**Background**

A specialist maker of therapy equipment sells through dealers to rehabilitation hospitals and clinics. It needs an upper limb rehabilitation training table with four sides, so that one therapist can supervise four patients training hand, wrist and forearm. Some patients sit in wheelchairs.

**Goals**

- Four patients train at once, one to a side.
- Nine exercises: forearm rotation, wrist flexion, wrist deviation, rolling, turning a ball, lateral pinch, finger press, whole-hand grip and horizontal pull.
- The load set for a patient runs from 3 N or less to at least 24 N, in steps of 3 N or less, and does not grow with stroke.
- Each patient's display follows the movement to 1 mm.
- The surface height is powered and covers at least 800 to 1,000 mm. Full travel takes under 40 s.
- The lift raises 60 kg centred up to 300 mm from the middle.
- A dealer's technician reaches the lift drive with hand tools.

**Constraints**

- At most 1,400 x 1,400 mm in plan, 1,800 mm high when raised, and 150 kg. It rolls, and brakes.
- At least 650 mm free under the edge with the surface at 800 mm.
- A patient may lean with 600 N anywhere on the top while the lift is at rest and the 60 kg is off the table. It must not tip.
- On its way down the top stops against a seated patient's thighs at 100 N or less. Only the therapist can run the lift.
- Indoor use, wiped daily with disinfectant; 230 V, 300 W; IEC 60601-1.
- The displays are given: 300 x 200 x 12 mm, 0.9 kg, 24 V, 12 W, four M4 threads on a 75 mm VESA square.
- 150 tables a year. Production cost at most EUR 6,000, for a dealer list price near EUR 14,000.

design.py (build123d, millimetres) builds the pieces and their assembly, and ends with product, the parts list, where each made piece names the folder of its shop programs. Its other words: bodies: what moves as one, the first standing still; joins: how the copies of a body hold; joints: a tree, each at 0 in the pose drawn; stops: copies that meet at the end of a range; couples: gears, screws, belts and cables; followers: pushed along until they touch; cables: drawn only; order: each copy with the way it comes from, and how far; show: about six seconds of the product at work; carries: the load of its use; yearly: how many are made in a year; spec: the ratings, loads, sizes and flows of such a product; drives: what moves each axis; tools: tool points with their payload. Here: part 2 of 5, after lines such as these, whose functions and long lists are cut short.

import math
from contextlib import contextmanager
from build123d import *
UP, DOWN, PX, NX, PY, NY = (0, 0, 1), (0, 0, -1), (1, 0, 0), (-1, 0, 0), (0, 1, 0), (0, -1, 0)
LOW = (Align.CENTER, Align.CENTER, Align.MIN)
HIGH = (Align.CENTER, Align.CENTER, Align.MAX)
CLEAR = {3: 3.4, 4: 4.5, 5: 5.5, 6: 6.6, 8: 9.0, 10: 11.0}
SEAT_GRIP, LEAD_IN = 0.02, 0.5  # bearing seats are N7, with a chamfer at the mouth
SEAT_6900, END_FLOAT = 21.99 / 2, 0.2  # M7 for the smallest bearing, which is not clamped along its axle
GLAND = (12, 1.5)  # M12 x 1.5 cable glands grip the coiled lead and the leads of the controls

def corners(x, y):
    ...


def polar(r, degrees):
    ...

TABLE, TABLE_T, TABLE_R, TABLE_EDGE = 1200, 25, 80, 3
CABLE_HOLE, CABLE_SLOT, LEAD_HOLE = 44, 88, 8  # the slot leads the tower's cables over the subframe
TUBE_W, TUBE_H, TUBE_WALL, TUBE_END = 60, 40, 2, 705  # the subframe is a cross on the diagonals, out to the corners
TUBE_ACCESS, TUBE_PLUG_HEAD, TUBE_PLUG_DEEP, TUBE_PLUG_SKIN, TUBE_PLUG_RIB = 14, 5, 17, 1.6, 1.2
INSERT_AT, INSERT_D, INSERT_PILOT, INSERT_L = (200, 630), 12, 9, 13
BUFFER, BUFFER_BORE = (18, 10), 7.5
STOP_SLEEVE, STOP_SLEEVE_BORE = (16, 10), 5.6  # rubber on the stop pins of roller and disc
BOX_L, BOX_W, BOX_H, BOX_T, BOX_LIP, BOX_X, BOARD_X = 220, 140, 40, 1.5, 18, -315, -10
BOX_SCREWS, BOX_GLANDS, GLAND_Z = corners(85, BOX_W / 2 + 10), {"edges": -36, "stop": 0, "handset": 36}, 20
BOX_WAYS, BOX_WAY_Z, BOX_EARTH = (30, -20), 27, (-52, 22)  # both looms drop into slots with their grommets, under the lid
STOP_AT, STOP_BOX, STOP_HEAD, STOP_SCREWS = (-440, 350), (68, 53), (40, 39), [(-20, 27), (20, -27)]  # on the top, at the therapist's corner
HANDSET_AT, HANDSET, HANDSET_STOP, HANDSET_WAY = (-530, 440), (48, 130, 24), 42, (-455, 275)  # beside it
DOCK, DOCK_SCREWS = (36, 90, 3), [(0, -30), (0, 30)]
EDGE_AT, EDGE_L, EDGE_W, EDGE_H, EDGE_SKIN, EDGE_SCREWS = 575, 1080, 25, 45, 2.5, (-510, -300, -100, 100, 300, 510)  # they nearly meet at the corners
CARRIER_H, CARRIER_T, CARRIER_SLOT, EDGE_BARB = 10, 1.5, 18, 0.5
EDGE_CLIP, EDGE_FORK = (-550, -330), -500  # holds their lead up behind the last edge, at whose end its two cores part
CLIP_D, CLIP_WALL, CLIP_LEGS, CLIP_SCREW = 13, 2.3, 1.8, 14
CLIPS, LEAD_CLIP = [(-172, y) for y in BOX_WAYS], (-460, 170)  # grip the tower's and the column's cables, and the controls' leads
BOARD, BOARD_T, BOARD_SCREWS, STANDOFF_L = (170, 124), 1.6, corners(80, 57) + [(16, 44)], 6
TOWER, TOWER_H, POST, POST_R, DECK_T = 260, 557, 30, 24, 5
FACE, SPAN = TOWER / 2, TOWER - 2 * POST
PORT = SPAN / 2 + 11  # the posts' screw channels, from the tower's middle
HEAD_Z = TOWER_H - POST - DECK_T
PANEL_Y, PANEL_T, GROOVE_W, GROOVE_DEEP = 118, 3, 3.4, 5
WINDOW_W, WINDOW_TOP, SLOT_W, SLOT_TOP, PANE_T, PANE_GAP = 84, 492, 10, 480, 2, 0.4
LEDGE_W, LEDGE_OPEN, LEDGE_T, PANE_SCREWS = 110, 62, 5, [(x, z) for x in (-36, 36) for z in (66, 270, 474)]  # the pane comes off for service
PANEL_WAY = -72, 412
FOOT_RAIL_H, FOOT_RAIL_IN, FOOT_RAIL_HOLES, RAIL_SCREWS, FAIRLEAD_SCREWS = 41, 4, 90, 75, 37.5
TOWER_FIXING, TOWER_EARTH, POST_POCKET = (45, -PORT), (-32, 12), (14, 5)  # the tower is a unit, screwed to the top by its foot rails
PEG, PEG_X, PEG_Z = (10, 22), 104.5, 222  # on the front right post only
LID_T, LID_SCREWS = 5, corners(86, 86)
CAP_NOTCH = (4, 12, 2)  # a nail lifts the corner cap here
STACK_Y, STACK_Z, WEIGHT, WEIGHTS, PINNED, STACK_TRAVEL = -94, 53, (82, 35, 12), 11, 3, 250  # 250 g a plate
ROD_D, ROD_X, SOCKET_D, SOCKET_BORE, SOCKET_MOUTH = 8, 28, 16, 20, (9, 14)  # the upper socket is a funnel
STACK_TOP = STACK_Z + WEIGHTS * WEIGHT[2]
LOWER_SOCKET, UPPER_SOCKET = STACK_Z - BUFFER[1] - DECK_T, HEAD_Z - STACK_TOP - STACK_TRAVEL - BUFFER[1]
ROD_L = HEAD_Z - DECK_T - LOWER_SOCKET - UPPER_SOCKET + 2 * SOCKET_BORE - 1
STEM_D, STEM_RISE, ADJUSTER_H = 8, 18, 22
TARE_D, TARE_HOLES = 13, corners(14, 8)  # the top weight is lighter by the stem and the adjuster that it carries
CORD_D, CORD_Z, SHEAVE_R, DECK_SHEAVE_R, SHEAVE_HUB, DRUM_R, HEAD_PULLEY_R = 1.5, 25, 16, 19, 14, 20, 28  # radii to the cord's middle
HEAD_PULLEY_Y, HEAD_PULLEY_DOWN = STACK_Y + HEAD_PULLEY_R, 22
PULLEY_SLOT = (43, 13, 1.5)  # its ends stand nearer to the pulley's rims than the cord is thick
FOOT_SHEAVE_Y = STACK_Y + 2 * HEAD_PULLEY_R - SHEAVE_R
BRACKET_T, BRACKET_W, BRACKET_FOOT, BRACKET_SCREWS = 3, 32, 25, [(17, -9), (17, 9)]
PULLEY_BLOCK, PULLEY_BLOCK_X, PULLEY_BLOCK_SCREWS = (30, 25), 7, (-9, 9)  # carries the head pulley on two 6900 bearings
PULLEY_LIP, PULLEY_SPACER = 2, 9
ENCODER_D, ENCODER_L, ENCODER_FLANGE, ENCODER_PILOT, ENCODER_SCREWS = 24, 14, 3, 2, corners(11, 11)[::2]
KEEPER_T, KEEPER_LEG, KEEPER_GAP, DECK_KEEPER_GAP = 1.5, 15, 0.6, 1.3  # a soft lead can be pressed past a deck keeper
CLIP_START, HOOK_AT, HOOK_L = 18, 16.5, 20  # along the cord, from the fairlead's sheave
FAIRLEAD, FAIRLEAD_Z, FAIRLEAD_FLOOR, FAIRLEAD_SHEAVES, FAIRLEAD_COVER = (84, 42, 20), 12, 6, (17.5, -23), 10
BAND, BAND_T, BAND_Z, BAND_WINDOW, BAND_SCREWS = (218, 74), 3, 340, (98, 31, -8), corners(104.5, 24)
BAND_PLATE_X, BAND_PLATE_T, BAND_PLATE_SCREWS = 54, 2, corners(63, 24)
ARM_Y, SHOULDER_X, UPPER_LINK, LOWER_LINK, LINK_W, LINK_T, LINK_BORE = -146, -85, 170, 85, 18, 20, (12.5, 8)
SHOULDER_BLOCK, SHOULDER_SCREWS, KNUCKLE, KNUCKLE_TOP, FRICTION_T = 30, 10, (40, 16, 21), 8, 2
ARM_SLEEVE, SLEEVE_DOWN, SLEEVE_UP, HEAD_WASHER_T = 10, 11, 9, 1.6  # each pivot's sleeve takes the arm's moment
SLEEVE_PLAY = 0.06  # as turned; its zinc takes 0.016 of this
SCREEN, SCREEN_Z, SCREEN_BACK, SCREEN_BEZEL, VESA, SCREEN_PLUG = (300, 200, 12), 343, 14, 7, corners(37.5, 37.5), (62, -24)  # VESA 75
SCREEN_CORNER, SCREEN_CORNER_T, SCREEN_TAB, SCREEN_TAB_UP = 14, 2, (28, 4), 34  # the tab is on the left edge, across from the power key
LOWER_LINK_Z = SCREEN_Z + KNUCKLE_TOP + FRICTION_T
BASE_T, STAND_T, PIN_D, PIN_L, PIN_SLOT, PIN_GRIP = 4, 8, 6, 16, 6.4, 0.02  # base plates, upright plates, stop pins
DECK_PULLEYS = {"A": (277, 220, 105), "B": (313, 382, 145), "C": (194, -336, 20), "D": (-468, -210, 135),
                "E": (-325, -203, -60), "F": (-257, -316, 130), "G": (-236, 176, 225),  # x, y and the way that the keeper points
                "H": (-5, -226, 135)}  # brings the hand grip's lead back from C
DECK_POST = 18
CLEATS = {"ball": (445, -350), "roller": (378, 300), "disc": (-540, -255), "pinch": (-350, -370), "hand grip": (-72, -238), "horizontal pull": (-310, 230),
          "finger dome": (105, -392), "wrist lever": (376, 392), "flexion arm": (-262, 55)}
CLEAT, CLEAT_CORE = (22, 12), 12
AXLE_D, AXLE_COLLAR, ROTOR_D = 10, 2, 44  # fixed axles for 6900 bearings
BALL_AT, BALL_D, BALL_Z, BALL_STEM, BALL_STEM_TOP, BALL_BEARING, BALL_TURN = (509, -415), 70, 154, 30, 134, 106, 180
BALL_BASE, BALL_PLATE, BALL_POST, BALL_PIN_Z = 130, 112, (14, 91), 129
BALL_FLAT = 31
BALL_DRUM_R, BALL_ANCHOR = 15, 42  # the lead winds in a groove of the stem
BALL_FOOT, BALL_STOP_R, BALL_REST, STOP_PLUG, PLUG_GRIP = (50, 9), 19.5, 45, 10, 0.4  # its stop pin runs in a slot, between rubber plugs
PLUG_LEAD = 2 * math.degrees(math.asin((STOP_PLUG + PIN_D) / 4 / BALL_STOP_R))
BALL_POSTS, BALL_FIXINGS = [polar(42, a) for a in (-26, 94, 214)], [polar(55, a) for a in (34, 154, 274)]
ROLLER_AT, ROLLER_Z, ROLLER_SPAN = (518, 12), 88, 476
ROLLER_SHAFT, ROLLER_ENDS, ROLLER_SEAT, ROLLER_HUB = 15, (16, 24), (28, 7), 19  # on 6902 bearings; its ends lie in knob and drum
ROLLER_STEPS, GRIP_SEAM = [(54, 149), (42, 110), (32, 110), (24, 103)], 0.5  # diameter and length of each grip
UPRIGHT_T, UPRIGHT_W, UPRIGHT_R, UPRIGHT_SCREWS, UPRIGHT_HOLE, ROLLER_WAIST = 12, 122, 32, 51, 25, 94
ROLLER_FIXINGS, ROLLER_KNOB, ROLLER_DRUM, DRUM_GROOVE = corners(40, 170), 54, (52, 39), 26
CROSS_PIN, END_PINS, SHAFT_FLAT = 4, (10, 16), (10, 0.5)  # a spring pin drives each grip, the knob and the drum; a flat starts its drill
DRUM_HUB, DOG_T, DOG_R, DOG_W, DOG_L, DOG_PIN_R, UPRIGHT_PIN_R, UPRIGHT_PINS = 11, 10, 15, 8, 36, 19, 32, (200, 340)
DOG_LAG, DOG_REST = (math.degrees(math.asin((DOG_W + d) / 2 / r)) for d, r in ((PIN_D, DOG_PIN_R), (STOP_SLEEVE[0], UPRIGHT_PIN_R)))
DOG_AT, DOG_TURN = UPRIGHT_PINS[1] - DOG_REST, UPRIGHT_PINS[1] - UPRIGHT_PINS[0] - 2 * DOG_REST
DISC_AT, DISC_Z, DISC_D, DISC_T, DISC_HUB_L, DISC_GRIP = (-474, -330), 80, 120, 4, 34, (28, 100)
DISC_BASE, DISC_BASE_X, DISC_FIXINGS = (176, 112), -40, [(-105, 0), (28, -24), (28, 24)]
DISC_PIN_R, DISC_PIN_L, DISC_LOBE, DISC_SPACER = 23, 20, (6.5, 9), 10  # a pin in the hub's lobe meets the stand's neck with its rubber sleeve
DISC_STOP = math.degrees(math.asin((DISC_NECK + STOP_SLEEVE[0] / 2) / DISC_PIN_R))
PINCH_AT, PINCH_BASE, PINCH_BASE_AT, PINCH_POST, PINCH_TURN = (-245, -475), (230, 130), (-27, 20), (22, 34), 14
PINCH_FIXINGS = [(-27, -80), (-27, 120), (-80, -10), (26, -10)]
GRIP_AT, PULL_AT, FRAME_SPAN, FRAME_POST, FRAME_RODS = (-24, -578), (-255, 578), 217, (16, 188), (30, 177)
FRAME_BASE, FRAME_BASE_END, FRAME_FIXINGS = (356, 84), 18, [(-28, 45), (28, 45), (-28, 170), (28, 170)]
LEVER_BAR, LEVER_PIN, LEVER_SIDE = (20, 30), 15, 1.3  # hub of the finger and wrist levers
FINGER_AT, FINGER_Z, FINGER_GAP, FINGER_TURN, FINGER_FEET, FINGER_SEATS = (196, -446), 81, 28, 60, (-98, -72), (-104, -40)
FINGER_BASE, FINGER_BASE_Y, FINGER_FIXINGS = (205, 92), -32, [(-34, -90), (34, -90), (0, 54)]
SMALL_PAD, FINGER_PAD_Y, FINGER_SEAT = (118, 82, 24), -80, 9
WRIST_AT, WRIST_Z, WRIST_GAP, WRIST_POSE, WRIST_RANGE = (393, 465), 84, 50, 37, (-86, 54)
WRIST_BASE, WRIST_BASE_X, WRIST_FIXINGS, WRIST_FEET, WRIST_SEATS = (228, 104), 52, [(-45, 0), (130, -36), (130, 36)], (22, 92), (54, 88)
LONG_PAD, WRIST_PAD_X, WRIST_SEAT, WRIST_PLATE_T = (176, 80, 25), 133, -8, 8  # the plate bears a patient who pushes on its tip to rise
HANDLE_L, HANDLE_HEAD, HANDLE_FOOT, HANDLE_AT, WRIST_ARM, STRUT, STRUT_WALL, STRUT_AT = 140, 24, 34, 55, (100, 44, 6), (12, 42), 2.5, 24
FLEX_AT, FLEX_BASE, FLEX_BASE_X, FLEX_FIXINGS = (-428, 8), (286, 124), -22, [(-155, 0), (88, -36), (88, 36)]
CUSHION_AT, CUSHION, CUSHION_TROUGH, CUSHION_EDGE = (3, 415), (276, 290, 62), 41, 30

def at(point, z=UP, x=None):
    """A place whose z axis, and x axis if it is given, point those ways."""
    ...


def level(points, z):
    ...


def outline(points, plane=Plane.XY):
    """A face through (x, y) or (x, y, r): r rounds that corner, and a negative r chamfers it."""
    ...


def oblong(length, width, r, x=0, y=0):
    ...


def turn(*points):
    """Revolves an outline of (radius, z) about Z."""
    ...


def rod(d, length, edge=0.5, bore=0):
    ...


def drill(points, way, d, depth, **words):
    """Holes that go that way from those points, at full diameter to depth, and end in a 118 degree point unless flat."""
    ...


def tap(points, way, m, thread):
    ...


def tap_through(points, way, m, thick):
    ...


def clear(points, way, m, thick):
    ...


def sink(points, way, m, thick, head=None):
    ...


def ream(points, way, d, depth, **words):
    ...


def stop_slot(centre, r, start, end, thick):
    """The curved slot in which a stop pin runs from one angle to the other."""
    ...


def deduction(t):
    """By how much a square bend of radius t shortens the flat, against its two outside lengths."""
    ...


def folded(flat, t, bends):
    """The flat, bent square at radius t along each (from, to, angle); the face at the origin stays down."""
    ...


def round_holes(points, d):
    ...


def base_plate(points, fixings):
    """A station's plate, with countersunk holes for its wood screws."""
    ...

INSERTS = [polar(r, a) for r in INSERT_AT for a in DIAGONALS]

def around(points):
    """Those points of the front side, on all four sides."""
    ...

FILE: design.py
def make_tube_plug():
    def layer(inset, z, height, mode=Mode.ADD):
        extrude(outline(oblong(TUBE_W - 2 * inset, TUBE_H - 2 * inset, max(2 * TUBE_WALL - inset, 0.5)), Plane.XY.offset(z)), height, mode=mode)

    with BuildPart() as plug:
        layer(0, 0, TUBE_PLUG_HEAD)
        fillet(plug.faces().sort_by(Axis.Z)[-1].edges(), 2)
        layer(TUBE_WALL + TUBE_PLUG_RIB, -TUBE_PLUG_DEEP, TUBE_PLUG_DEEP)
        for k in range(1, 6):
            layer(TUBE_WALL, -2.8 * k, 0.9)  # ribs
        layer(TUBE_WALL + TUBE_PLUG_RIB + TUBE_PLUG_SKIN, -TUBE_PLUG_DEEP, TUBE_PLUG_DEEP, Mode.SUBTRACT)
    return plug.part


def pilots():
    """Where the wood screws of the stations, the cleats and the handset's dock go into the top."""
    stations = [(BALL_AT, BALL_FIXINGS), (ROLLER_AT, ROLLER_FIXINGS), (DISC_AT, DISC_FIXINGS), (PINCH_AT, PINCH_FIXINGS), (GRIP_AT, FRAME_FIXINGS),
                (PULL_AT, [(-x, -y) for x, y in FRAME_FIXINGS]), (FINGER_AT, FINGER_FIXINGS), (WRIST_AT, WRIST_FIXINGS), (FLEX_AT, FLEX_FIXINGS),
                (HANDSET_AT, DOCK_SCREWS)]
    return [(u + x, v + y) for (u, v), fixings in stations for x, y in fixings] + list(CLEATS.values())


def pilots_below():
    """Where the control box, the clips and the safety edges hang."""
    return ([(BOX_X + x, y) for x, y in BOX_SCREWS] + [(x, y + CLIP_SCREW) for x, y in CLIPS] + [(x + CLIP_SCREW, y) for x, y in (LEAD_CLIP, EDGE_CLIP)]
            + around([(x, -EDGE_AT) for x in EDGE_SCREWS]))


def make_tabletop():
    with BuildPart() as top:
        with BuildSketch():
            RectangleRounded(TABLE, TABLE, TABLE_R)
            with Locations((-CABLE_SLOT / 2, 0)):
                SlotCenterToCenter(CABLE_SLOT, CABLE_HOLE, mode=Mode.SUBTRACT)
        extrude(amount=-TABLE_T)
        fillet([e for face in top.faces().filter_by(Axis.Z) for e in face.outer_wire().edges()], TABLE_EDGE)
        drill(level(pilots(), 0), DOWN, 2.8, 19, flat=True)
        drill(level(corners(PORT, PORT), 0), DOWN, *POST_POCKET, flat=True)  # for the heads of the posts' screws
        clear(level(around([TOWER_FIXING]), 0), DOWN, 6, TABLE_T)
        clear([(x, y, 0) for x, y, _ in DECK_PULLEYS.values()], DOWN, 5, TABLE_T)
        clear([(STOP_AT[0] + x, STOP_AT[1] + y, 0) for x, y in STOP_SCREWS], DOWN, 4, TABLE_T)
        drill(level([STOP_AT, HANDSET_WAY], 0), DOWN, LEAD_HOLE, TABLE_T + 0.5)
        drill(level(INSERTS, -TABLE_T), UP, INSERT_PILOT, INSERT_L + 4, flat=True)
        drill(level(pilots_below(), -TABLE_T), UP, 2.8, 19, flat=True)
    return top.part


def control_box_flat():
    """The side walls cover the edges of the end walls, so only a small relief stays open at each corner."""
    less, half, wide = deduction(BOX_T), BOX_L / 2, BOX_W / 2 - BOX_T - 0.2
    x, y = half - 2 * BOX_T - 0.5, BOX_W / 2 - 2 * BOX_T - 0.5  # the floor, as far as its reliefs
    u, v = 2 * half - less - x, BOX_W - less - y  # the reliefs' far sides
    lip = BOX_W / 2 + BOX_H - 1.5 * less
    side, end = lip + BOX_LIP + BOX_T - less / 2, half + BOX_H - less
    corner = [(end, wide), (u, wide), (u, y), (x, y), (x, v), (half, v), (half, side, 4)]
    mirrored = lambda s, t: [(s * p[0], t * p[1], *p[2:]) for p in corner[::s * t]]
    with BuildSketch() as flat:
        add(outline(mirrored(1, 1) + mirrored(-1, 1) + mirrored(-1, -1) + mirrored(1, -1)))
        round_holes([(a, math.copysign(lip - less / 2 + BOX_T + abs(b) - BOX_W / 2, b)) for a, b in BOX_SCREWS], CLEAR[4])
        round_holes([(BOARD_X + a, b) for a, b in BOARD_SCREWS], CLEAR[3])
        round_holes([(less - half - GLAND_Z, b) for b in BOX_GLANDS.values()], GLAND[0] + 0.3)
        round_holes([(half + BOX_EARTH[1] - less, BOX_EARTH[0])], CLEAR[4])
        with Locations(*[(end, b) for b in BOX_WAYS]):
            SlotCenterToCenter(2 * (BOX_H - BOX_WAY_Z), RUBBER_GROMMET_HOLE, mode=Mode.SUBTRACT)
    bends = [((-half, s * lip), (half, s * lip), -90) for s in (-1, 1)] + [((s * (BOX_L - less) / 2, -y), (s * (BOX_L - less) / 2, y), 90) for s in (-1, 1)]
    return flat.face(), BOX_T, bends + [((-x, s * (BOX_W - less) / 2), (x, s * (BOX_W - less) / 2), 90) for s in (-1, 1)]


def make_control_box():
    with BuildPart() as box:
        add(folded(*control_box_flat()))
    return box.part


def make_box_lid():
    with BuildPart() as lid:
        extrude(outline(oblong(BOX_L, BOX_W + 2 * BOX_LIP, 4)), BOX_T)
        clear(level(BOX_SCREWS, BOX_T), DOWN, 4, BOX_T)
    return lid.part


def make_control_board():
    with BuildPart() as board:
        with BuildSketch():
            RectangleRounded(*BOARD, 3)
            round_holes(BOARD_SCREWS, 3.2)
        extrude(amount=BOARD_T)
    return board.part


def make_cable_gland():
    with BuildPart() as gland:
        turn((3.3, -8), (GLAND[0] / 2, -8), (GLAND[0] / 2, 5.5), (8.4, 5.5), (8.4, 22, 4), (3.3, 22))
        with BuildSketch():
            RegularPolygon(7.5, 6, major_radius=False)
            Circle(3.3, mode=Mode.SUBTRACT)
        extrude(amount=3.5)
    return gland.part


def make_cable_clip():
    r = CLIP_D / 2 + CLIP_WALL
    with BuildPart() as clip:
        extrude(outline([(0, -6), (CLIP_SCREW + 6, -6, 4.8), (CLIP_SCREW + 6, 6, 4.8), (0, 6)]), CLIP_LEGS)
        with Locations(at((0, 0, r), PY)):
            Cylinder(r, 14.4)
            Cylinder(CLIP_D / 2, 14.4, mode=Mode.SUBTRACT)
        drill([(CLIP_SCREW, 0, CLIP_LEGS)], DOWN, 5.3, CLIP_LEGS + 1)
    return clip.part


def make_handset():
    width, length, thick = HANDSET
    with BuildPart() as handset:
        extrude(outline(oblong(width, length, 14)), thick)
        fillet(handset.faces().sort_by(Axis.Z)[-1].edges(), 5)
        with Locations((0, 8, thick), (0, -18, thick)):
            Cylinder(10, 2, align=HIGH, mode=Mode.SUBTRACT)  # the up and down keys lie in wells
        with Locations((0, -44, thick)):
            Box(2, 8, 6, align=HIGH, mode=Mode.SUBTRACT)  # the therapist's key
    return handset.part


def make_handset_dock():
    with BuildPart() as dock:
        extrude(outline(oblong(*DOCK[:2], 8)), DOCK[2])
        sink(level(DOCK_SCREWS, DOCK[2]), DOWN, 4, DOCK[2], head=8)
    return dock.part


def mushroom(d, high):
    with BuildPart() as head:
        turn((0, 0), (0.37 * d, 0), (0.37 * d, 0.28 * high, 1), (0.22 * d, 0.28 * high), (0.22 * d, high / 2), (d / 2, high / 2, 1.5), (d / 2, high, high / 4), (0, high))
    return head.part


def make_handset_stop():
    return mushroom(30, 24)


def make_stop_head():
    return mushroom(*STOP_HEAD)


def make_stop_box():
    side, high = STOP_BOX
    with BuildPart() as box:
        extrude(outline(oblong(side, side, 5)), high)
        fillet(box.faces().sort_by(Axis.Z)[-1].edges(), 2)
        with Locations(*level(corners(side / 2 - 6.5, side / 2 - 6.5), high)):
            Cylinder(3, 1.5, align=HIGH, mode=Mode.SUBTRACT)  # its lid's screws
        with Locations(*STOP_SCREWS):
            Cylinder(2, 12, align=LOW, mode=Mode.SUBTRACT)
        Cylinder(LEAD_HOLE / 2, 12, align=LOW, mode=Mode.SUBTRACT)  # entry from below
    return box.part


def both_halves(half):
    return half + [(-p[0], *p[1:]) for p in half[::-1]]


def make_edge_carrier():
    x, lip, t = EDGE_W / 2, CARRIER_SLOT / 2, CARRIER_T
    with BuildPart() as carrier:
        extrude(outline(both_halves([(x, 0), (x, CARRIER_H), (lip, CARRIER_H), (lip, CARRIER_H - t), (x - t, CARRIER_H - t), (x - t, t)]), Plane.YZ), EDGE_L / 2, both=True)
        clear([(u, 0, t) for u in EDGE_SCREWS], DOWN, 4, t)
    return carrier.part


def make_safety_edge():
    """A hollow rubber profile with a chain of contacts inside, which opens when it is pressed; its foot clips into the carrier."""
    x, lip, barb, foot = EDGE_W / 2, CARRIER_SLOT / 2, CARRIER_H - CARRIER_T, CARRIER_H / 2
    with BuildPart() as edge:
        extrude(outline(both_halves([(lip - 1, foot), (lip + EDGE_BARB, barb), (lip, barb), (lip, CARRIER_H), (x, CARRIER_H), (x, EDGE_H, x - 0.5)]), Plane.YZ), EDGE_L / 2, both=True)
        extrude(outline(both_halves([(x - EDGE_SKIN, CARRIER_H + EDGE_SKIN), (x - EDGE_SKIN, EDGE_H - EDGE_SKIN, x - EDGE_SKIN - 0.5)]), Plane.YZ), EDGE_L / 2 - EDGE_SKIN, both=True, mode=Mode.SUBTRACT)
        drill([(EDGE_L / 2, 0, 2 * CARRIER_H)], NX, 4, EDGE_L + 1)  # for the leads at its ends
    return edge.part


# ================================================================ tower
RODS = [(-ROD_X, STACK_Y), (ROD_X, STACK_Y)]
FOOT_BRACKET_AT = [(SHEAVE_HUB / 2 + x, FOOT_SHEAVE_Y + y) for x, y in BRACKET_SCREWS]
PULLEY_BLOCK_AT = [(PULLEY_BLOCK_X + PULLEY_BLOCK[1] / 2, HEAD_PULLEY_Y + y) for y in PULLEY_BLOCK_SCREWS]
GROOVE = (PANEL_Y - SPAN / 2 - 0.2, PANEL_Y - SPAN / 2 - 0.2 + GROOVE_W)  # from a profile's inner face
CHANNEL = PORT - SPAN / 2
RAIL_LENGTH = SPAN - 0.4


def post_section():
    with BuildSketch() as section:
        a, b = GROOVE
        add(outline([(0, 0, 1), (a, 0), (a, GROOVE_DEEP), (b, GROOVE_DEEP), (b, 0), (POST, 0), (POST, POST, POST_R), (0, POST), (0, b), (GROOVE_DEEP, b), (GROOVE_DEEP, a), (0, a)]))
        round_holes([(CHANNEL, CHANNEL)], 5)
    return section.sketch


def tower_post(peg):
    length = HEAD_Z - DECK_T
    with BuildPart() as post:
        extrude(post_section(), length)
        tap([(CHANNEL, CHANNEL, 0)], UP, 6, 20)
        tap([(CHANNEL, CHANNEL, length)], DOWN, 6, 20)
        for x, z in BAND_SCREWS[::3]:
            tap_through([(x - SPAN / 2, POST, BAND_Z + z - DECK_T)], NY, 4, POST - GROOVE[1])
            tap_through([(POST, x - SPAN / 2, BAND_Z + z - DECK_T)], NX, 4, POST - GROOVE[1])
        if peg:
            tap_through([(POST, PEG_X - SPAN / 2, PEG_Z - DECK_T)], NX, 4, POST - GROOVE[1])
    return post.part


def make_tower_post():
    return tower_post(peg=False)


def make_peg_post():
    return tower_post(peg=True)


def make_peg():
    d, length = PEG
    with BuildPart() as peg:
        turn((0, -6), (2, -6, -0.4), (2, 0), (d / 2, 0, 0.5), (d / 2, length, 3), (0, length))
    return peg.part


def make_top_rail():
    with BuildPart() as rail:
        extrude(post_section(), RAIL_LENGTH / 2, both=True)
        tap_through([(CHANNEL, 0, z) for z in (-RAIL_SCREWS, RAIL_SCREWS)], PY, 4, CHANNEL - 1.4)
    return rail.part


def make_foot_rail():
    (a, b), top = GROOVE, FOOT_RAIL_H
    with BuildPart() as rail:
        with BuildSketch():
            add(outline([(FOOT_RAIL_IN, 0, 1), (22, 0, 1), (22, 11), (POST, 11, 1), (POST, 27), (POST - 2, 27), (POST - 2, 32), (POST, 32), (POST, top, 1), (b, top), (b, top - GROOVE_DEEP), (a, top - GROOVE_DEEP), (a, top), (FOOT_RAIL_IN, top, 1)]))
            add(outline([(8, 14, 2), (24, 14, 2), (24, 31, 2), (8, 31, 2)]), mode=Mode.SUBTRACT)
        extrude(amount=RAIL_LENGTH / 2, both=True)
        tap([(CHANNEL, 0, z) for z in (-RAIL_SCREWS, RAIL_SCREWS)], PY, 4, 9)
        tap_through([(CHANNEL, 0, -TOWER_FIXING[0])], PY, 6, 14)
        drill([(FOOT_RAIL_IN, CORD_Z - DECK_T, 0)], PX, 8, POST - FOOT_RAIL_IN + 1)
        clear([(FOOT_RAIL_IN, FAIRLEAD_Z + FAIRLEAD[2] / 2 - DECK_T + 2, z) for z in (-FAIRLEAD_SCREWS, FAIRLEAD_SCREWS)], PX, 4, POST - FOOT_RAIL_IN)
        drill([(POST, CORD_Z - DECK_T, z) for z in (-FOOT_RAIL_HOLES, FOOT_RAIL_HOLES)], NX, 5, 7)
    return rail.part


def make_tower_floor():
    side = [(-FACE, -FACE, POST_R), (-SPAN / 2, -FACE), (-SPAN / 2, 9 - FACE, 3), (SPAN / 2, 9 - FACE, 3), (SPAN / 2, -FACE)]
    with BuildPart() as floor:
        extrude(outline([(*around([p[:2]])[k], *p[2:]) for k in range(4) for p in side]), DECK_T)
        drill([(0, 0, DECK_T)], DOWN, CABLE_HOLE, DECK_T + 1)
        clear(level(corners(PORT, PORT) + around([TOWER_FIXING]), DECK_T), DOWN, 6, DECK_T)
        tap_through([(*TOWER_EARTH, DECK_T)], DOWN, 4, DECK_T)
        sink(level(around(RODS), 0), UP, 5, DECK_T)
        sink(level(around([(-RAIL_SCREWS, -PORT), (RAIL_SCREWS, -PORT)]), 0), UP, 4, DECK_T)
        sink(level(around(FOOT_BRACKET_AT), 0), UP, 4, DECK_T)
    return floor.part


def make_tower_head():
    with BuildPart() as head:
        with BuildSketch():
            RectangleRounded(TOWER, TOWER, POST_R)
            with PolarLocations(-HEAD_PULLEY_Y, 4):
                RectangleRounded(*PULLEY_SLOT, mode=Mode.SUBTRACT)  # the head pulleys turn in these, which keep the cords on
        extrude(amount=DECK_T)
        clear(level(corners(PORT, PORT), DECK_T), DOWN, 6, DECK_T)
        clear(level(around(RODS), DECK_T), DOWN, 5, DECK_T)
        screws = [(-RAIL_SCREWS, -PORT), (RAIL_SCREWS, -PORT)] + PULLEY_BLOCK_AT
        clear(level(around(screws) + LID_SCREWS, DECK_T), DOWN, 4, DECK_T)
    return head.part


def make_corner_cap():
    size = POST - 0.3
    with BuildPart() as cap:
        with Locations((POST - size, POST - size, 0)):
            Box(size, size, POST, align=Align.MIN)
        fillet([e for e in cap.edges() if sum(v > POST - 0.01 for v in e.center()) == 2], POST_R)
        with Locations((CHANNEL, CHANNEL, 0)):
            Cylinder(5.15, 9, align=LOW, mode=Mode.SUBTRACT)  # a magnet in here holds it on the head of the post's screw
        with Locations(Pos(POST - POST_R, POST - POST_R) * Rot(0, 0, 45) * Pos(POST_R, 0)):
            Box(2 * CAP_NOTCH[0], *CAP_NOTCH[1:], align=LOW, mode=Mode.SUBTRACT)
    return cap.part


def make_lid():
    with BuildPart() as lid:
        extrude(outline(oblong(SPAN - 2, SPAN - 2, 2)), LID_T)
        sink(level(LID_SCREWS, LID_T), DOWN, 4, LID_T)
    return lid.part


PANEL_FOOT = DECK_T + FOOT_RAIL_H - GROOVE_DEEP


def make_panel():
    half = SPAN / 2 + GROOVE_DEEP - 0.35
    with BuildPart() as panel:
        with BuildSketch():
            add(outline([(-half, PANEL_FOOT), (half, PANEL_FOOT), (half, HEAD_Z - 0.4), (-half, HEAD_Z - 0.4)]))
            add(outline([(-WINDOW_W / 2, STACK_Z, 1), (WINDOW_W / 2, STACK_Z, 1), (WINDOW_W / 2, WINDOW_TOP, 2), (-WINDOW_W / 2, WINDOW_TOP, 2)]), mode=Mode.SUBTRACT)
            round_holes([PANEL_WAY], RUBBER_GROMMET_HOLE)  # for the screen's cable
        extrude(amount=PANEL_T)
    return panel.part


RUBBER_GROMMET_HOLE = 20  # hole in the panel
RUBBER_GROMMET_BORE = 15  # bore, for the cable
RUBBER_GROMMET_OD = 25  # flange diameter
RUBBER_GROMMET_F = 2  # flange thickness, each side


def make_grommet(panel):
    with BuildPart() as grommet:
        with Locations((0, 0, RUBBER_GROMMET_F / 2), (0, 0, -panel - RUBBER_GROMMET_F / 2)):
            Cylinder(RUBBER_GROMMET_OD / 2, RUBBER_GROMMET_F)
        fillet(grommet.edges(), 0.4 * RUBBER_GROMMET_F)
        Cylinder(RUBBER_GROMMET_HOLE / 2, panel, align=HIGH)  # the groove that the panel sits in
        with Locations((0, 0, RUBBER_GROMMET_F)):
            Cylinder(RUBBER_GROMMET_BORE / 2, panel + 2 * RUBBER_GROMMET_F, align=HIGH, mode=Mode.SUBTRACT)
        fillet(grommet.edges().filter_by(GeomType.CIRCLE).filter_by(lambda e: abs(e.radius - RUBBER_GROMMET_BORE / 2) < 0.01), 0.2 * RUBBER_GROMMET_F)
    return grommet.part


def slotted_plate(width, slot, slot_top, top, thick):
    x, s, foot, r = width / 2, slot / 2, STACK_Z + PANE_GAP, SLOT_W / 2
    extrude(outline([(-x, foot, 1), (-s, foot), (-s, slot_top, r), (s, slot_top, r), (s, foot), (x, foot, 1), (x, top, 2), (-x, top, 2)]), thick)


def make_pane_ledge():
    with BuildPart() as ledge:
        slotted_plate(LEDGE_W, LEDGE_OPEN, SLOT_TOP, WINDOW_TOP + 13, LEDGE_T)
        tap_through(level(PANE_SCREWS, LEDGE_T), DOWN, 3, LEDGE_T)
    return ledge.part


def make_slotted_pane():
    with BuildPart() as pane:
        slotted_plate(WINDOW_W - 2 * PANE_GAP, SLOT_W, SLOT_TOP, WINDOW_TOP - PANE_GAP, PANE_T)
        clear(level(PANE_SCREWS, PANE_T), DOWN, 3, PANE_T)
    return pane.part


def fairlead_outline():
    return [(FAIRLEAD[0] / 2, 0), (-FAIRLEAD[0] / 2, 0), (-FAIRLEAD[0] / 2, -FAIRLEAD[1], 24), (FAIRLEAD[0] / 2, -FAIRLEAD[1], 24)]


FAIRLEAD_AXLES = [(-FAIRLEAD_SHEAVES[0], FAIRLEAD_SHEAVES[1]), FAIRLEAD_SHEAVES]


def fairlead_pocket():
    """Room for the two sheaves, open to the front, and the cord's way in from behind."""
    x, y, r = *FAIRLEAD_SHEAVES, SHEAVE_R + 2.5
    half = [(60, -60), (60, y - 6), (x + r, y - 6), (x + r, y + r, r), (5, y + r), (5, 12)]
    return outline(half + [(-p[0], *p[1:]) for p in half[::-1]])


def make_fairlead():
    with BuildPart() as housing:
        extrude(outline(fairlead_outline()), FAIRLEAD[2])
        extrude(Pos(0, 0, FAIRLEAD_FLOOR) * fairlead_pocket(), FAIRLEAD[2], mode=Mode.SUBTRACT)
        tap_through(level(FAIRLEAD_AXLES, FAIRLEAD_FLOOR), DOWN, 5, FAIRLEAD_FLOOR)
        tap([(x, 0, FAIRLEAD[2] / 2 + 2) for x in (-FAIRLEAD_SCREWS, FAIRLEAD_SCREWS)], NY, 4, 10.5)
    return housing.part


def make_fairlead_cover():
    with BuildPart() as cover:
        extrude(outline(oblong(2 * FAIRLEAD_SHEAVES[0] + 36, 38, 19, y=FAIRLEAD_SHEAVES[1] + 2)), FAIRLEAD_COVER)
        sink(level(FAIRLEAD_AXLES, FAIRLEAD_COVER), DOWN, 5, FAIRLEAD_COVER)
    return cover.part


# ================================================================ weight stacks
def rod_socket(length, mouth):
    with BuildPart() as socket:
        rod(SOCKET_D, length)
        tap([(0, 0, 0)], UP, 5, 9)
        ream([(0, 0, length)], DOWN, ROD_D + 0.05, SOCKET_BORE, sink=mouth)
    return socket.part


def make_lower_socket():
    return rod_socket(LOWER_SOCKET, SOCKET_MOUTH[0])


def make_upper_socket():
    return rod_socket(UPPER_SOCKET, SOCKET_MOUTH[1])


def make_guide_rod():
    with BuildPart() as guide:
        rod(ROD_D, ROD_L)
    return guide.part


def make_stop_sleeve():
    with BuildPart() as sleeve:
        rod(*STOP_SLEEVE, 0, STOP_SLEEVE_BORE)
    return sleeve.part


def make_buffer():
    with BuildPart() as buffer:
        rod(*BUFFER, 0, BUFFER_BORE)
    return buffer.part


def weight_plate(stem, pin, tare=()):
    with BuildPart() as plate:
        Box(*WEIGHT, align=LOW)
        drill([(0, -WEIGHT[1] / 2, WEIGHT[2] / 2)], PY, pin, WEIGHT[1] + 1)
        drill([(0, 0, WEIGHT[2])], DOWN, stem, WEIGHT[2] + 1)
        ream([(x, 0, WEIGHT[2]) for x, _ in RODS], DOWN, 10, WEIGHT[2] + 1, sink=10 + 2 * LEAD_IN)  # the bushes are pressed in flush with this face
        if tare:
            drill(level(tare, WEIGHT[2]), DOWN, TARE_D, WEIGHT[2] + 1)
    return plate.part


def make_weight():
    return weight_plate(STEM_D + 1, 6.5)


def make_top_weight():
    return weight_plate(STEM_D + 0.1, 4, TARE_HOLES)


def make_weight_bush():
    with BuildPart() as bush:
        rod(10.04, 10, 0.4, ROD_D + 0.2)
    return bush.part


def make_selector_stem():
    step, top = WEIGHT[2], STACK_TOP - STACK_Z + STEM_RISE
    with BuildPart() as stem:
        turn((0, -4), (STEM_D / 2, -4, -3), (STEM_D / 2, top, -0.4), (0, top))
        tap([(0, 0, top)], DOWN, 5, 12)
        drill([(0, -STEM_D / 2, step * (k + 0.5)) for k in range(WEIGHTS - 1)], PY, 5.5, STEM_D + 1)
        drill([(0, -STEM_D / 2, step * (WEIGHTS - 0.5))], PY, 4, STEM_D + 1)
    return stem.part


def make_selector_pin():
    with BuildPart() as pin:
        turn((0, -32), (2.5, -32, -1), (2.5, 3), (4, 3), (4, 9.5), (8, 9.5, 0.5), (8, 15.5, -2.5), (0, 15.5))
    return pin.part


def make_cord_adjuster():
    with BuildPart() as adjuster:
        turn((0, -9), (2.5, -9, -0.5), (2.5, 8), (4, 8), (4, ADJUSTER_H - 6), (2, ADJUSTER_H), (0, ADJUSTER_H))
    return adjuster.part


def bracket_flat(height, holes):
    """An angle whose upright's outer face lies 12 from the origin, at -x; holes: (y, z, d) in the upright."""
    less, y = deduction(BRACKET_T), BRACKET_W / 2
    with BuildSketch() as flat:
        add(outline([(BRACKET_FOOT - 12, -y, 3), (BRACKET_FOOT - 12, y, 3), (-12 - height + less, y, 8), (-12 - height + less, -y, 8)]))
        for v, z, d in holes:
            round_holes([(-12 - z + less, v)], d)
    return flat.face(), BRACKET_T, [((-12 + less / 2, -y), (-12 + less / 2, y), 90)]


def sheave_bracket_flat():
    z = CORD_Z + SHEAVE_R - DECK_T
    return bracket_flat(z + 9, [(0, z, CLEAR[5])])


def make_sheave_bracket():
    with BuildPart() as bracket:
        add(folded(*sheave_bracket_flat()))
        tap_through([(x - 12, y, 0) for x, y in BRACKET_SCREWS], UP, 4, BRACKET_T)
    return bracket.part

def make_pulley_block():
    width, length = PULLEY_BLOCK
    with BuildPart() as block:
        with Locations((0, (HEAD_PULLEY_DOWN - width / 2) / 2, 0)):
            Box(width, HEAD_PULLEY_DOWN + width / 2, length, align=LOW)
        drill([(0, 0, length)], DOWN, 18, length + 1, bore=(2 * SEAT_6900, length - PULLEY_LIP), seat=True)
        tap(level(ENCODER_SCREWS, length), DOWN, 3, 6)
        tap([(x, HEAD_PULLEY_DOWN, length / 2) for x in PULLEY_BLOCK_SCREWS], NY, 4, 8.5)
    return block.part


def make_pulley_spacer():
    """Stands between the outer rings"""
    with BuildPart() as spacer:
        rod(21.8, PULLEY_SPACER, 0.3, 18)
    return spacer.part


def make_encoder():
    """Reads the magnet across a gap of 1, and carries no load."""
    with BuildPart() as encoder:
        extrude(outline(oblong(PULLEY_BLOCK[0], PULLEY_BLOCK[0], 4)), ENCODER_FLANGE)
        turn((0, 0.5 - ENCODER_PILOT), (SEAT_6900 - 0.05, 0.5 - ENCODER_PILOT), (SEAT_6900 - 0.05, 0), (ENCODER_D / 2, 0), (ENCODER_D / 2, ENCODER_L, 1.5), (0, ENCODER_L))
        with Locations((0, 0, END_FLOAT - ENCODER_PILOT)):
            Cylinder(8, 7, align=LOW, mode=Mode.SUBTRACT)
        clear(level(ENCODER_SCREWS, ENCODER_FLANGE), DOWN, 3, ENCODER_FLANGE)
    return encoder.part


def make_encoder_magnet():
    with BuildPart() as screw:
        turn((0, -8), (3, -8, -0.6), (3, 0), (0, 0))
        with BuildSketch():
            RegularPolygon(6, 6, major_radius=False)
        extrude(amount=6)
    return screw.part


PULLEY_END = PULLEY_BLOCK_X + PULLEY_BLOCK[1] - ENCODER_PILOT + END_FLOAT


def make_head_pulley():
    rim, root = HEAD_PULLEY_R + 2, HEAD_PULLEY_R - 1
    with BuildPart() as pulley:
        turn((0, -5), (rim, -5, -0.5), (rim, -1.5), (root, -1.5), (root, 1.5), (rim, 1.5), (rim, 5, -0.5),
             (6.5, 5), (6.5, PULLEY_BLOCK_X + PULLEY_LIP), (AXLE_D / 2, PULLEY_BLOCK_X + PULLEY_LIP), (AXLE_D / 2, PULLEY_END, -0.5), (0, PULLEY_END))
        tap([(0, 0, PULLEY_END)], DOWN, 6, 10)
    return pulley.part


def make_cord_end():
    """The ball keeps an unhooked cord from running back into the tower."""
    with BuildPart() as end:
        Sphere(4.5)
        Cylinder(1.8, 8.4, align=LOW)
        with Locations(at((0, 0, 11), PY)):
            Torus(3, 1)
    return end.part


def make_lead_hook():
    with BuildPart() as hook:
        turn((0, 4), (4, 4, -2), (4, HOOK_L, -1.5), (0, HOOK_L))  # cord lock, which sets the lead's length
        with Locations(at((0, 0, 0), PX)):
            Torus(4.5, 0.95)
    return hook.part


def sheave_wheel(r, width):
    rim, half = r + width / 2 - 4, width / 2
    with BuildPart() as wheel:
        turn((4.05, -half + 1), (r - 4, -half + 1), (r - 4, -half), (rim, -half, 0.8), (rim, -2.5), (r - 1, -1), (r - 1, 1), (rim, 2.5), (rim, half, 0.8), (r - 4, half), (r - 4, half - 1),
             (4.05, half - 1), (4.05, 2.05), (6.05, 2.05), (6.05, -2.05), (4.05, -2.05))
    return wheel.part


def make_sheave():
    return sheave_wheel(SHEAVE_R, 10)


def make_deck_sheave():
    return sheave_wheel(DECK_SHEAVE_R, 12)


def make_sheave_hub():
    half = SHEAVE_HUB / 2
    with BuildPart() as hub:
        turn((2.55, -half), (4, -half), (4, -2), (6, -2), (6, 2), (4, 2), (4, half), (2.55, half))
    return hub.part


def make_deck_post():
    with BuildPart() as post:
        rod(DECK_POST, CORD_Z - SHEAVE_HUB / 2)
        clear([(0, 0, CORD_Z - SHEAVE_HUB / 2)], DOWN, 5, CORD_Z - SHEAVE_HUB / 2)
    return post.part


def make_cleat():
    (d, high), core = CLEAT, CLEAT_CORE / 2
    with BuildPart() as cleat:
        turn((0, 0), (d / 2, 0), (d / 2, 1.5, 0.7), (core, 1.5, 1), (core, high - 3, 1), (d / 2, high - 3, 0.7), (d / 2, high, 2), (0, high))
        sink([(0, 0, high)], DOWN, 4, high, head=8)
    return cleat.part


def keeper_flat():
    reach, half, less = DECK_SHEAVE_R + 2 + DECK_KEEPER_GAP + KEEPER_T, 11, deduction(KEEPER_T)
    with BuildSketch() as flat:
        add(outline([(-half, -half, half), (reach + KEEPER_LEG - less, -half, 3), (reach + KEEPER_LEG - less, half, 3), (-half, half, half)]))
        round_holes([(0, 0)], CLEAR[5])
    return flat.face(), KEEPER_T, [((reach - less / 2, -half), (reach - less / 2, half), 90)]


def sheave_keeper_flat():
    """Two fingers shut the groove, where the cord runs on and off"""
    reach, half, less = SHEAVE_R + 1 + KEEPER_GAP + KEEPER_T, 6, deduction(KEEPER_T)
    end, fold = reach + KEEPER_LEG - less, reach - less / 2
    with BuildSketch() as flat:
        add(outline([(-half, -half, half), (end, -half, 2), (end, half, 2), (half, half, 4), (half, end, 2), (-half, end, 2)]))
        round_holes([(0, 0)], 5.2)
    return flat.face(), KEEPER_T, [((fold, -half), (fold, half), 90), ((-half, fold), (half, fold), 90)]


def make_sheave_keeper():
    with BuildPart() as keeper:
        add(folded(*sheave_keeper_flat()))
    return keeper.part


def make_keeper():
    with BuildPart() as keeper:
        add(folded(*keeper_flat()))
    return keeper.part


# ================================================================ screens and their arms
BLOCK_SCREWS = [(SHOULDER_X + x, LOWER_LINK_Z + LINK_T / 2 - BAND_Z) for x in (-SHOULDER_SCREWS, SHOULDER_SCREWS)]
SCREEN_BRACKET_T = 2


def make_band():
    with BuildPart() as band:
        with BuildSketch():
            RectangleRounded(*BAND, 2)
            with Locations((0, BAND_WINDOW[2])):
                RectangleRounded(*BAND_WINDOW[:2], 2, mode=Mode.SUBTRACT)
        extrude(amount=BAND_T)
        clear(level(BAND_SCREWS + BLOCK_SCREWS, BAND_T), DOWN, 4, BAND_T)
        tap_through(level(BAND_PLATE_SCREWS, BAND_T), DOWN, 3, BAND_T)
    return band.part


def make_band_plate():
    """Doubles the band's left end, under the arm; turned round, it fits the right."""
    with BuildPart() as plate:
        extrude(outline(oblong(BAND[0] / 2 - BAND_PLATE_X, BAND[1], 2, x=-(BAND[0] / 2 + BAND_PLATE_X) / 2)), BAND_PLATE_T)
        clear(level(BAND_SCREWS[1:3] + BLOCK_SCREWS, BAND_PLATE_T), DOWN, 4, BAND_PLATE_T)
        sink(level(BAND_PLATE_SCREWS[1:3], BAND_PLATE_T), DOWN, 3, BAND_PLATE_T)
    return plate.part


def pivot_below(x, top, high):
    """The lower half of a pivot: the sleeve's seat, and the thread under it."""
    ream([(x, 0, top)], DOWN, ARM_SLEEVE, SLEEVE_DOWN)
    tap([(x, 0, top - high)], UP, 6, high - SLEEVE_DOWN + 2)


def pivot_above(x):
    """The upper half, which turns on the sleeve."""
    drill([(x, 0, LINK_T)], DOWN, CLEAR[6], LINK_T + 1, bore=LINK_BORE)
    ream([(x, 0, 0)], UP, ARM_SLEEVE, SLEEVE_UP)


def make_arm_sleeve():
    with BuildPart() as sleeve:
        rod(ARM_SLEEVE - SLEEVE_PLAY, SLEEVE_DOWN + FRICTION_T + SLEEVE_UP - 0.5, 0.3, 6.4)
    return sleeve.part


def make_shoulder_block():
    back = -ARM_Y - FACE - BAND_T - BAND_PLATE_T
    with BuildPart() as block:
        with Locations((0, back - LINK_T / 2, 0)):
            Box(SHOULDER_BLOCK, LINK_T, LINK_T, align=LOW)
        pivot_below(0, LINK_T, LINK_T)
        tap([(x, back, LINK_T / 2) for x in (-SHOULDER_SCREWS, SHOULDER_SCREWS)], NY, 4, 12.5)
    return block.part


def make_upper_link():
    with BuildPart() as link:
        extrude(outline(oblong(UPPER_LINK + LINK_W, LINK_W, LINK_W / 2, x=UPPER_LINK / 2)), LINK_T)
        pivot_above(0)
        pivot_above(UPPER_LINK)
    return link.part


def make_lower_link():
    with BuildPart() as link:
        extrude(outline(oblong(LOWER_LINK + LINK_W, LINK_W, LINK_W / 2, x=-LOWER_LINK / 2)), LINK_T)
        pivot_below(0, LINK_T, LINK_T)
        pivot_above(-LOWER_LINK)
    return link.part


def make_knuckle():
    with BuildPart() as knuckle:
        with Locations((0, 0, KNUCKLE_TOP)):
            Box(*KNUCKLE, align=HIGH)  # its lower edge ends the screen's tilt
        pivot_below(0, KNUCKLE_TOP, KNUCKLE[2])
        for side in (-1, 1):
            tap([(side * KNUCKLE[0] / 2, 0, 0)], (-side, 0, 0), 5, 10)
    return knuckle.part


def screen_bracket_flat():
    t = SCREEN_BRACKET_T
    less, cheek, (v, _) = deduction(t), KNUCKLE[0] / 2 + 1 + t, VESA[0]
    pivot, waist, ear = cheek + SCREEN_BACK - less, cheek - 2 * t - 1, 7.5
    half = [(v + ear, -v - ear, 5), (v + ear, -v + ear, 5), (waist, -v + ear, 4), (waist, -ear), (pivot + ear, -ear, ear), (pivot + ear, ear, ear), (waist, ear), (waist, v - ear, 4), (v + ear, v - ear, 5), (v + ear, v + ear, 5)]
    with BuildSketch() as flat:
        add(outline(half + [(-p[0], -p[1], *p[2:]) for p in half]))
        round_holes(VESA, CLEAR[4])
        round_holes([(-pivot, 0), (pivot, 0)], 5.3)
    return flat.face(), t, [((s * (cheek - less / 2), -ear), (s * (cheek - less / 2), ear), 90) for s in (-1, 1)]


def make_screen_bracket():
    with BuildPart() as bracket:
        add(folded(*screen_bracket_flat()))
    return bracket.part


def make_screen():
    with BuildPart() as screen:
        extrude(outline(oblong(*SCREEN[:2], 5)), SCREEN[2])
        fillet(screen.faces().sort_by(Axis.Z)[0].edges(), 3)
        with Locations((0, 0, SCREEN[2])):
            Box(SCREEN[0] - 2 * SCREEN_BEZEL, SCREEN[1] - 2 * SCREEN_BEZEL, 1.5, align=HIGH, mode=Mode.SUBTRACT)
        with Locations(SCREEN_PLUG):
            Box(20, 14, 12, align=HIGH)  # plug
        with Locations((SCREEN[0] / 2, SCREEN_TAB_UP, SCREEN[2] / 2)):
            Box(10, 16, 8)  # power key
        with Locations(*VESA):
            Cylinder(2, 7, align=LOW, mode=Mode.SUBTRACT)
    return screen.part


def make_screen_corner():
    a, t = -SCREEN_CORNER, SCREEN_CORNER_T
    with BuildPart() as guard:
        extrude(outline([(a, 0), (0, 0, 5), (0, a), (t, a, 1), (t, t, 4), (a, t, 1)]), SCREEN[2] + 1)
    return guard.part


def make_screen_tab():
    with BuildPart() as tab:
        extrude(outline([(-SCREEN_TAB[0] / 2, 0), (SCREEN_TAB[0] / 2, 0), (SCREEN_TAB[0] / 2, SCREEN_TAB[1], 3), (-SCREEN_TAB[0] / 2, SCREEN_TAB[1], 3)]), SCREEN[2])
    return tab.part


def make_screen_glass():
    with BuildPart() as glass:
        with Locations((0, 0, SCREEN[2] - 0.3)):
            Box(SCREEN[0] - 2 * SCREEN_BEZEL - 2.4, SCREEN[1] - 2 * SCREEN_BEZEL - 2.4, 1.2, align=HIGH)
    return glass.part


# ================================================================ stations: shared pieces
def stadium(size, x=0, y=0, along_y=False):
    return oblong(*(size[::-1] if along_y else size), size[1] / 2, x, y)


def fixed_axle(length):
    """Carries two 6900 bearings, which a screw and washer keep on"""
    with BuildPart() as axle:
        turn((0, 0), (6.5, 0, -0.3), (6.5, AXLE_COLLAR), (AXLE_D / 2, AXLE_COLLAR), (AXLE_D / 2, length, -0.5), (0, length))
        tap([(0, 0, 0)], UP, 5, 10)
        tap([(0, 0, length)], DOWN, 6, 10)
    return axle.part


def tapped_post(d, length, m):
    with BuildPart() as post:
        rod(d, length)
        tap([(0, 0, 0)], UP, m, 10)
        tap([(0, 0, length)], DOWN, m, 10)
    return post.part


def cord_groove(rim, z, drum=DRUM_R, half=3.2):
    return [(rim, z - half), (drum - 1, z - half), (drum - 1, z + half), (rim, z + half)]


def make_handle():
    foot = HANDLE_FOOT / 2
    with BuildPart() as handle:
        turn((0, 0), (foot, 0, -0.5), (foot, 5), (10, 13, 10), (8, 45, 200), (8.5, HANDLE_L - 55, 200), (10.5, HANDLE_L - HANDLE_HEAD), (10.5, HANDLE_L, 9), (0, HANDLE_L))
        tap([(0, 0, 0)], UP, 6, 16)
    return handle.part


def make_wrist_handle():
    """The same shape in acetal, so that the lever can be balanced."""
    return make_handle()


def lever_hub(gap, tails=(), bolts=()):
    """Swings on two flanged bushes between cheeks that stand that far apart."""
    half, (wide, high) = gap / 2 - LEVER_SIDE, LEVER_BAR
    with BuildPart() as hub:
        with Locations((0, wide / 2 - high / 2, 0)):
            Box(wide, high, 2 * half)
        ream([(0, 0, half)], DOWN, 10, 2 * half + 1)
        ream([(0, -LEVER_PIN, half)], DOWN, PIN_D - PIN_GRIP, 10)
        for z in tails:  # the lead pulls here, and lifts the lever
            tap([(0, wide / 2 - high, z)], PY, 4, 8)
        for y, z in bolts:
            clear([(wide / 2, y, z)], NX, 4, wide)
        tap_through([(0, wide / 2, z) for z in (-gap / 5, gap / 5)], NY, 4, 5.6)
    return hub.part


def soft_pad(points, height, edge):
    with BuildPart() as pad:
        extrude(outline(points), height, taper=2)
        fillet(pad.faces().sort_by(Axis.Z)[-1].edges(), edge)
    return pad.part


def make_small_pad():
    return soft_pad(oblong(*SMALL_PAD[:2], 16), SMALL_PAD[2], 12)


def long_pad_outline(inset=0):
    x, y = LONG_PAD[0] / 2 - inset, LONG_PAD[1] / 2 - inset
    return [(-x, -y, 14 - inset), (x, -y, y - 2), (x, y, y - 2), (-x, y, 14 - inset)]


def make_long_pad():
    return soft_pad(long_pad_outline(), LONG_PAD[2], 12.5)


def make_cushion():
    x, y, top = CUSHION[0] / 2, CUSHION[1] / 2, CUSHION[2]
    with BuildPart() as cushion:
        half = [(x, 0), (x - 2, top, 46), (56, top, 70), (0, CUSHION_TROUGH - 5, 55)]
        extrude(outline(half + [(-p[0], *p[1:]) for p in half[-2::-1]], Plane.XZ), y, both=True)
        extrude(outline([(-y, 0), (y, 0), (y - 3, top + 20), (3 - y, top + 20)], Plane.YZ), x + 1, both=True, mode=Mode.INTERSECT)
        fillet([e for e in cushion.edges() if abs(e.center().Y) > y - 5 and e.center().Z > 1], CUSHION_EDGE)
    return cushion.part


# ================================================================ ball grip
BALL_PLUGS = [polar(BALL_STOP_R, a) for a in (BALL_REST - PLUG_LEAD, BALL_REST + BALL_TURN + PLUG_LEAD)]


def make_stop_plug():
    with BuildPart() as plug:
        rod(STOP_PLUG, BASE_T, 0)
    return plug.part


def make_ball_base():
    with BuildPart() as base:
        base_plate(oblong(BALL_BASE, BALL_BASE, BALL_BASE / 2), BALL_FIXINGS)
        stop_slot((0, 0), BALL_STOP_R, BALL_REST - PLUG_LEAD, BALL_REST + BALL_TURN + PLUG_LEAD, BASE_T)
        with Locations(*BALL_PLUGS):
            Cylinder((STOP_PLUG - PLUG_GRIP) / 2, BASE_T, align=LOW, mode=Mode.SUBTRACT)
        sink(level(BALL_POSTS, 0), UP, 4, BASE_T)
        sink([(0, 0, 0)], UP, 5, BASE_T)
    return base.part


def make_ball_plate():
    with BuildPart() as plate:
        rod(BALL_PLATE, BASE_T, 0, BALL_STEM + 2)
        sink(level(BALL_POSTS, BASE_T), DOWN, 4, BASE_T)
    return plate.part


def make_ball_post():
    return tapped_post(*BALL_POST, 4)


def make_ball_axle():
    return fixed_axle(BALL_BEARING + 6 + END_FLOAT - BASE_T)


BALL_STEM_Z = BASE_T + AXLE_COLLAR


def make_axle_spacer():
    """Stands between the inner rings"""
    with BuildPart() as spacer:
        rod(AXLE_D + 3, BALL_BEARING - BALL_STEM_Z - 6, 0, AXLE_D + 0.2)
    return spacer.part


def make_ball_stem():
    top, seat, r, groove, (foot, high) = BALL_STEM_TOP - BALL_STEM_Z, BALL_BEARING - BALL_STEM_Z, BALL_STEM / 2, CORD_Z - BALL_STEM_Z, BALL_FOOT
    with BuildPart() as stem:
        turn((9, 6), (SEAT_6900, 6), (SEAT_6900, 0, -LEAD_IN), (foot / 2, 0, -0.5), (foot / 2, high, -0.5), (r, high), *cord_groove(r, groove, BALL_DRUM_R),
             (r, top, -0.8), (SEAT_6900, top, -LEAD_IN), (SEAT_6900, seat), (9, seat))
        ream([(*polar(BALL_STOP_R, BALL_REST), 0)], UP, PIN_D - PIN_GRIP, high + 1)
        drill([(-r, 0, BALL_PIN_Z - BALL_STEM_Z)], PX, CROSS_PIN, BALL_STEM + 1)
        tap_through([(*polar(BALL_DRUM_R - 1, BALL_ANCHOR), groove)], (*polar(-1, BALL_ANCHOR), 0), 3, BALL_DRUM_R - 10)  # the lead's anchor
    return stem.part


def make_ball():
    with BuildPart() as ball:
        Sphere(BALL_D / 2)
        split(bisect_by=Plane.XY.offset(-BALL_FLAT))
        drill([(0, 0, -BALL_FLAT)], UP, BALL_STEM + 0.1, BALL_FLAT + BALL_STEM_TOP - BALL_Z, flat=True)
        drill([(-BALL_D / 2 + 7, 0, BALL_PIN_Z - BALL_Z)], PX, CROSS_PIN, BALL_D - 14)  # a spring pin drives the stem
    return ball.part


# ================================================================ stepped roller
UPRIGHT_Y = ROLLER_SPAN / 2 + UPRIGHT_T / 2
UPRIGHT_FEET = corners(UPRIGHT_SCREWS, UPRIGHT_Y)


def make_roller_base():
    x, y = UPRIGHT_W / 2, UPRIGHT_Y + UPRIGHT_T / 2 + 6
    side = [(x, -y, 5), (x, -y + 34, 60), (ROLLER_WAIST / 2, -110, 600), (ROLLER_WAIST / 2, 110, 600), (x, y - 34, 60), (x, y, 5)]
    with BuildPart() as base:
        base_plate(side + [(-u, -v, r) for u, v, r in side], ROLLER_FIXINGS)
        sink(level(UPRIGHT_FEET, 0), UP, 5, BASE_T)
    return base.part


def roller_upright(holes=(), pins=()):
    x, foot = UPRIGHT_W / 2, BASE_T - ROLLER_Z
    half = [(x - 20, foot), (x, foot), (x - 3, foot + 14, 10), (x - 12, foot + 42, 40), (UPRIGHT_R - 6.5, UPRIGHT_R, UPRIGHT_R - 0.5)]
    arch = [(-(x - 20), foot), (-(x - 27), foot + 48, 26), (x - 27, foot + 48, 26)]
    with BuildPart() as upright:
        extrude(outline(half + [(-p[0], *p[1:]) for p in half[:0:-1]] + arch), UPRIGHT_T)
        drill([(0, 0, UPRIGHT_T)], DOWN, 25, UPRIGHT_T + 1, bore=(ROLLER_SEAT[0] - SEAT_GRIP, ROLLER_SEAT[1]), seat=True)
        for spot in holes:
            drill([(*spot, UPRIGHT_T)], DOWN, PIN_D, UPRIGHT_T + 1)
        for spot in pins:
            ream([(*spot, UPRIGHT_T)], DOWN, PIN_D - PIN_GRIP, UPRIGHT_T + 1)
        tap([(u, foot, UPRIGHT_T / 2) for u in (-UPRIGHT_SCREWS, UPRIGHT_SCREWS)], PY, 5, 10)
    return upright.part


def make_roller_upright():
    return roller_upright()


def make_drum_upright():
    return roller_upright([(0, UPRIGHT_HOLE)], [polar(UPRIGHT_PIN_R, a) for a in UPRIGHT_PINS])


SHAFT_L = ROLLER_SPAN + 2 * UPRIGHT_T + sum(ROLLER_ENDS)
GRIP_GAP = (ROLLER_SPAN + GRIP_SEAM - sum(length + GRIP_SEAM for _, length in ROLLER_STEPS)) / 2
GRIP_STARTS = [ROLLER_ENDS[0] + UPRIGHT_T + GRIP_GAP + sum(length + GRIP_SEAM for _, length in ROLLER_STEPS[:k]) for k in range(len(ROLLER_STEPS))]
FLATS = [ROLLER_ENDS[0] - END_FLOAT - END_PINS[0], *[z + length / 2 for z, (_, length) in zip(GRIP_STARTS, ROLLER_STEPS)], SHAFT_L - ROLLER_ENDS[1] + END_FLOAT + END_PINS[1]]
FLAT_R = ROLLER_SHAFT / 2 - SHAFT_FLAT[1]


def make_roller_shaft():
    with BuildPart() as shaft:
        rod(ROLLER_SHAFT, SHAFT_L)
        with Locations(*[(FLAT_R + 1, 0, z) for z in FLATS]):
            Box(2, ROLLER_SHAFT, SHAFT_FLAT[0], mode=Mode.SUBTRACT)
        drill([(FLAT_R, 0, z) for z in FLATS], NX, CROSS_PIN, ROLLER_SHAFT)
    return shaft.part


def cross_hole(d, z):
    drill([(d / 2, 0, z)], NX, CROSS_PIN, d + 1)


def roller_grip(d, length):
    with BuildPart() as grip:
        rod(d, length, 1.5, ROLLER_SHAFT + 0.1)
        cross_hole(d, length / 2)
    return grip.part


def make_grip_54():
    return roller_grip(*ROLLER_STEPS[0])


def make_grip_42():
    return roller_grip(*ROLLER_STEPS[1])


def make_grip_32():
    return roller_grip(*ROLLER_STEPS[2])


def make_grip_24():
    return roller_grip(*ROLLER_STEPS[3])


def make_roller_knob():
    r = ROLLER_KNOB / 2
    with BuildPart() as knob:
        turn((0, 0), (ROLLER_HUB / 2, 0), (ROLLER_HUB / 2, 1), (r, 1, -0.5), (r, 28, 16), (0, 28))
        drill([(0, 0, 0)], UP, ROLLER_SHAFT + 0.1, ROLLER_ENDS[0] + 1)
        cross_hole(ROLLER_KNOB, END_PINS[0])
    return knob.part


DOG_PIN = polar(DOG_PIN_R, DOG_AT - DOG_LAG + 90)


def make_roller_dog():
    with BuildPart() as dog:
        with BuildSketch() as shape:
            Circle(DOG_R)
            add(outline([(0, -DOG_W / 2), (DOG_L, -DOG_W / 2, 2), (DOG_L, DOG_W / 2, 2), (0, DOG_W / 2)]))
            fillet([v for v in shape.vertices() if 0 < v.X < DOG_R], 1)
            Circle(ROLLER_HUB / 2 + 0.2, mode=Mode.SUBTRACT)
        extrude(amount=DOG_T)
    return dog.part


def make_roller_drum():
    d, length = ROLLER_DRUM
    with BuildPart() as drum:
        turn((0, 0), (ROLLER_HUB / 2, 0, -0.3), (ROLLER_HUB / 2, DRUM_HUB), (d / 2, DRUM_HUB, -0.5), *cord_groove(d / 2, DRUM_GROOVE), (d / 2, length, 6), (0, length))
        ream([(*DOG_PIN, DRUM_HUB)], UP, PIN_D - PIN_GRIP, PIN_L / 2)
        tap([(0, DRUM_R - 1, DRUM_GROOVE)], NY, 3, 4.4)  # the lead's anchor
        drill([(0, 0, 0)], UP, ROLLER_SHAFT + 0.1, ROLLER_ENDS[1] + 1)
        cross_hole(d, END_PINS[1])
    return drum.part


# ================================================================ disc rotator
DISC_GROOVE = DISC_SPACER + SHEAVE_HUB / 2 - AXLE_COLLAR
DISC_PIN = polar(DISC_PIN_R, -90 + DISC_STOP)
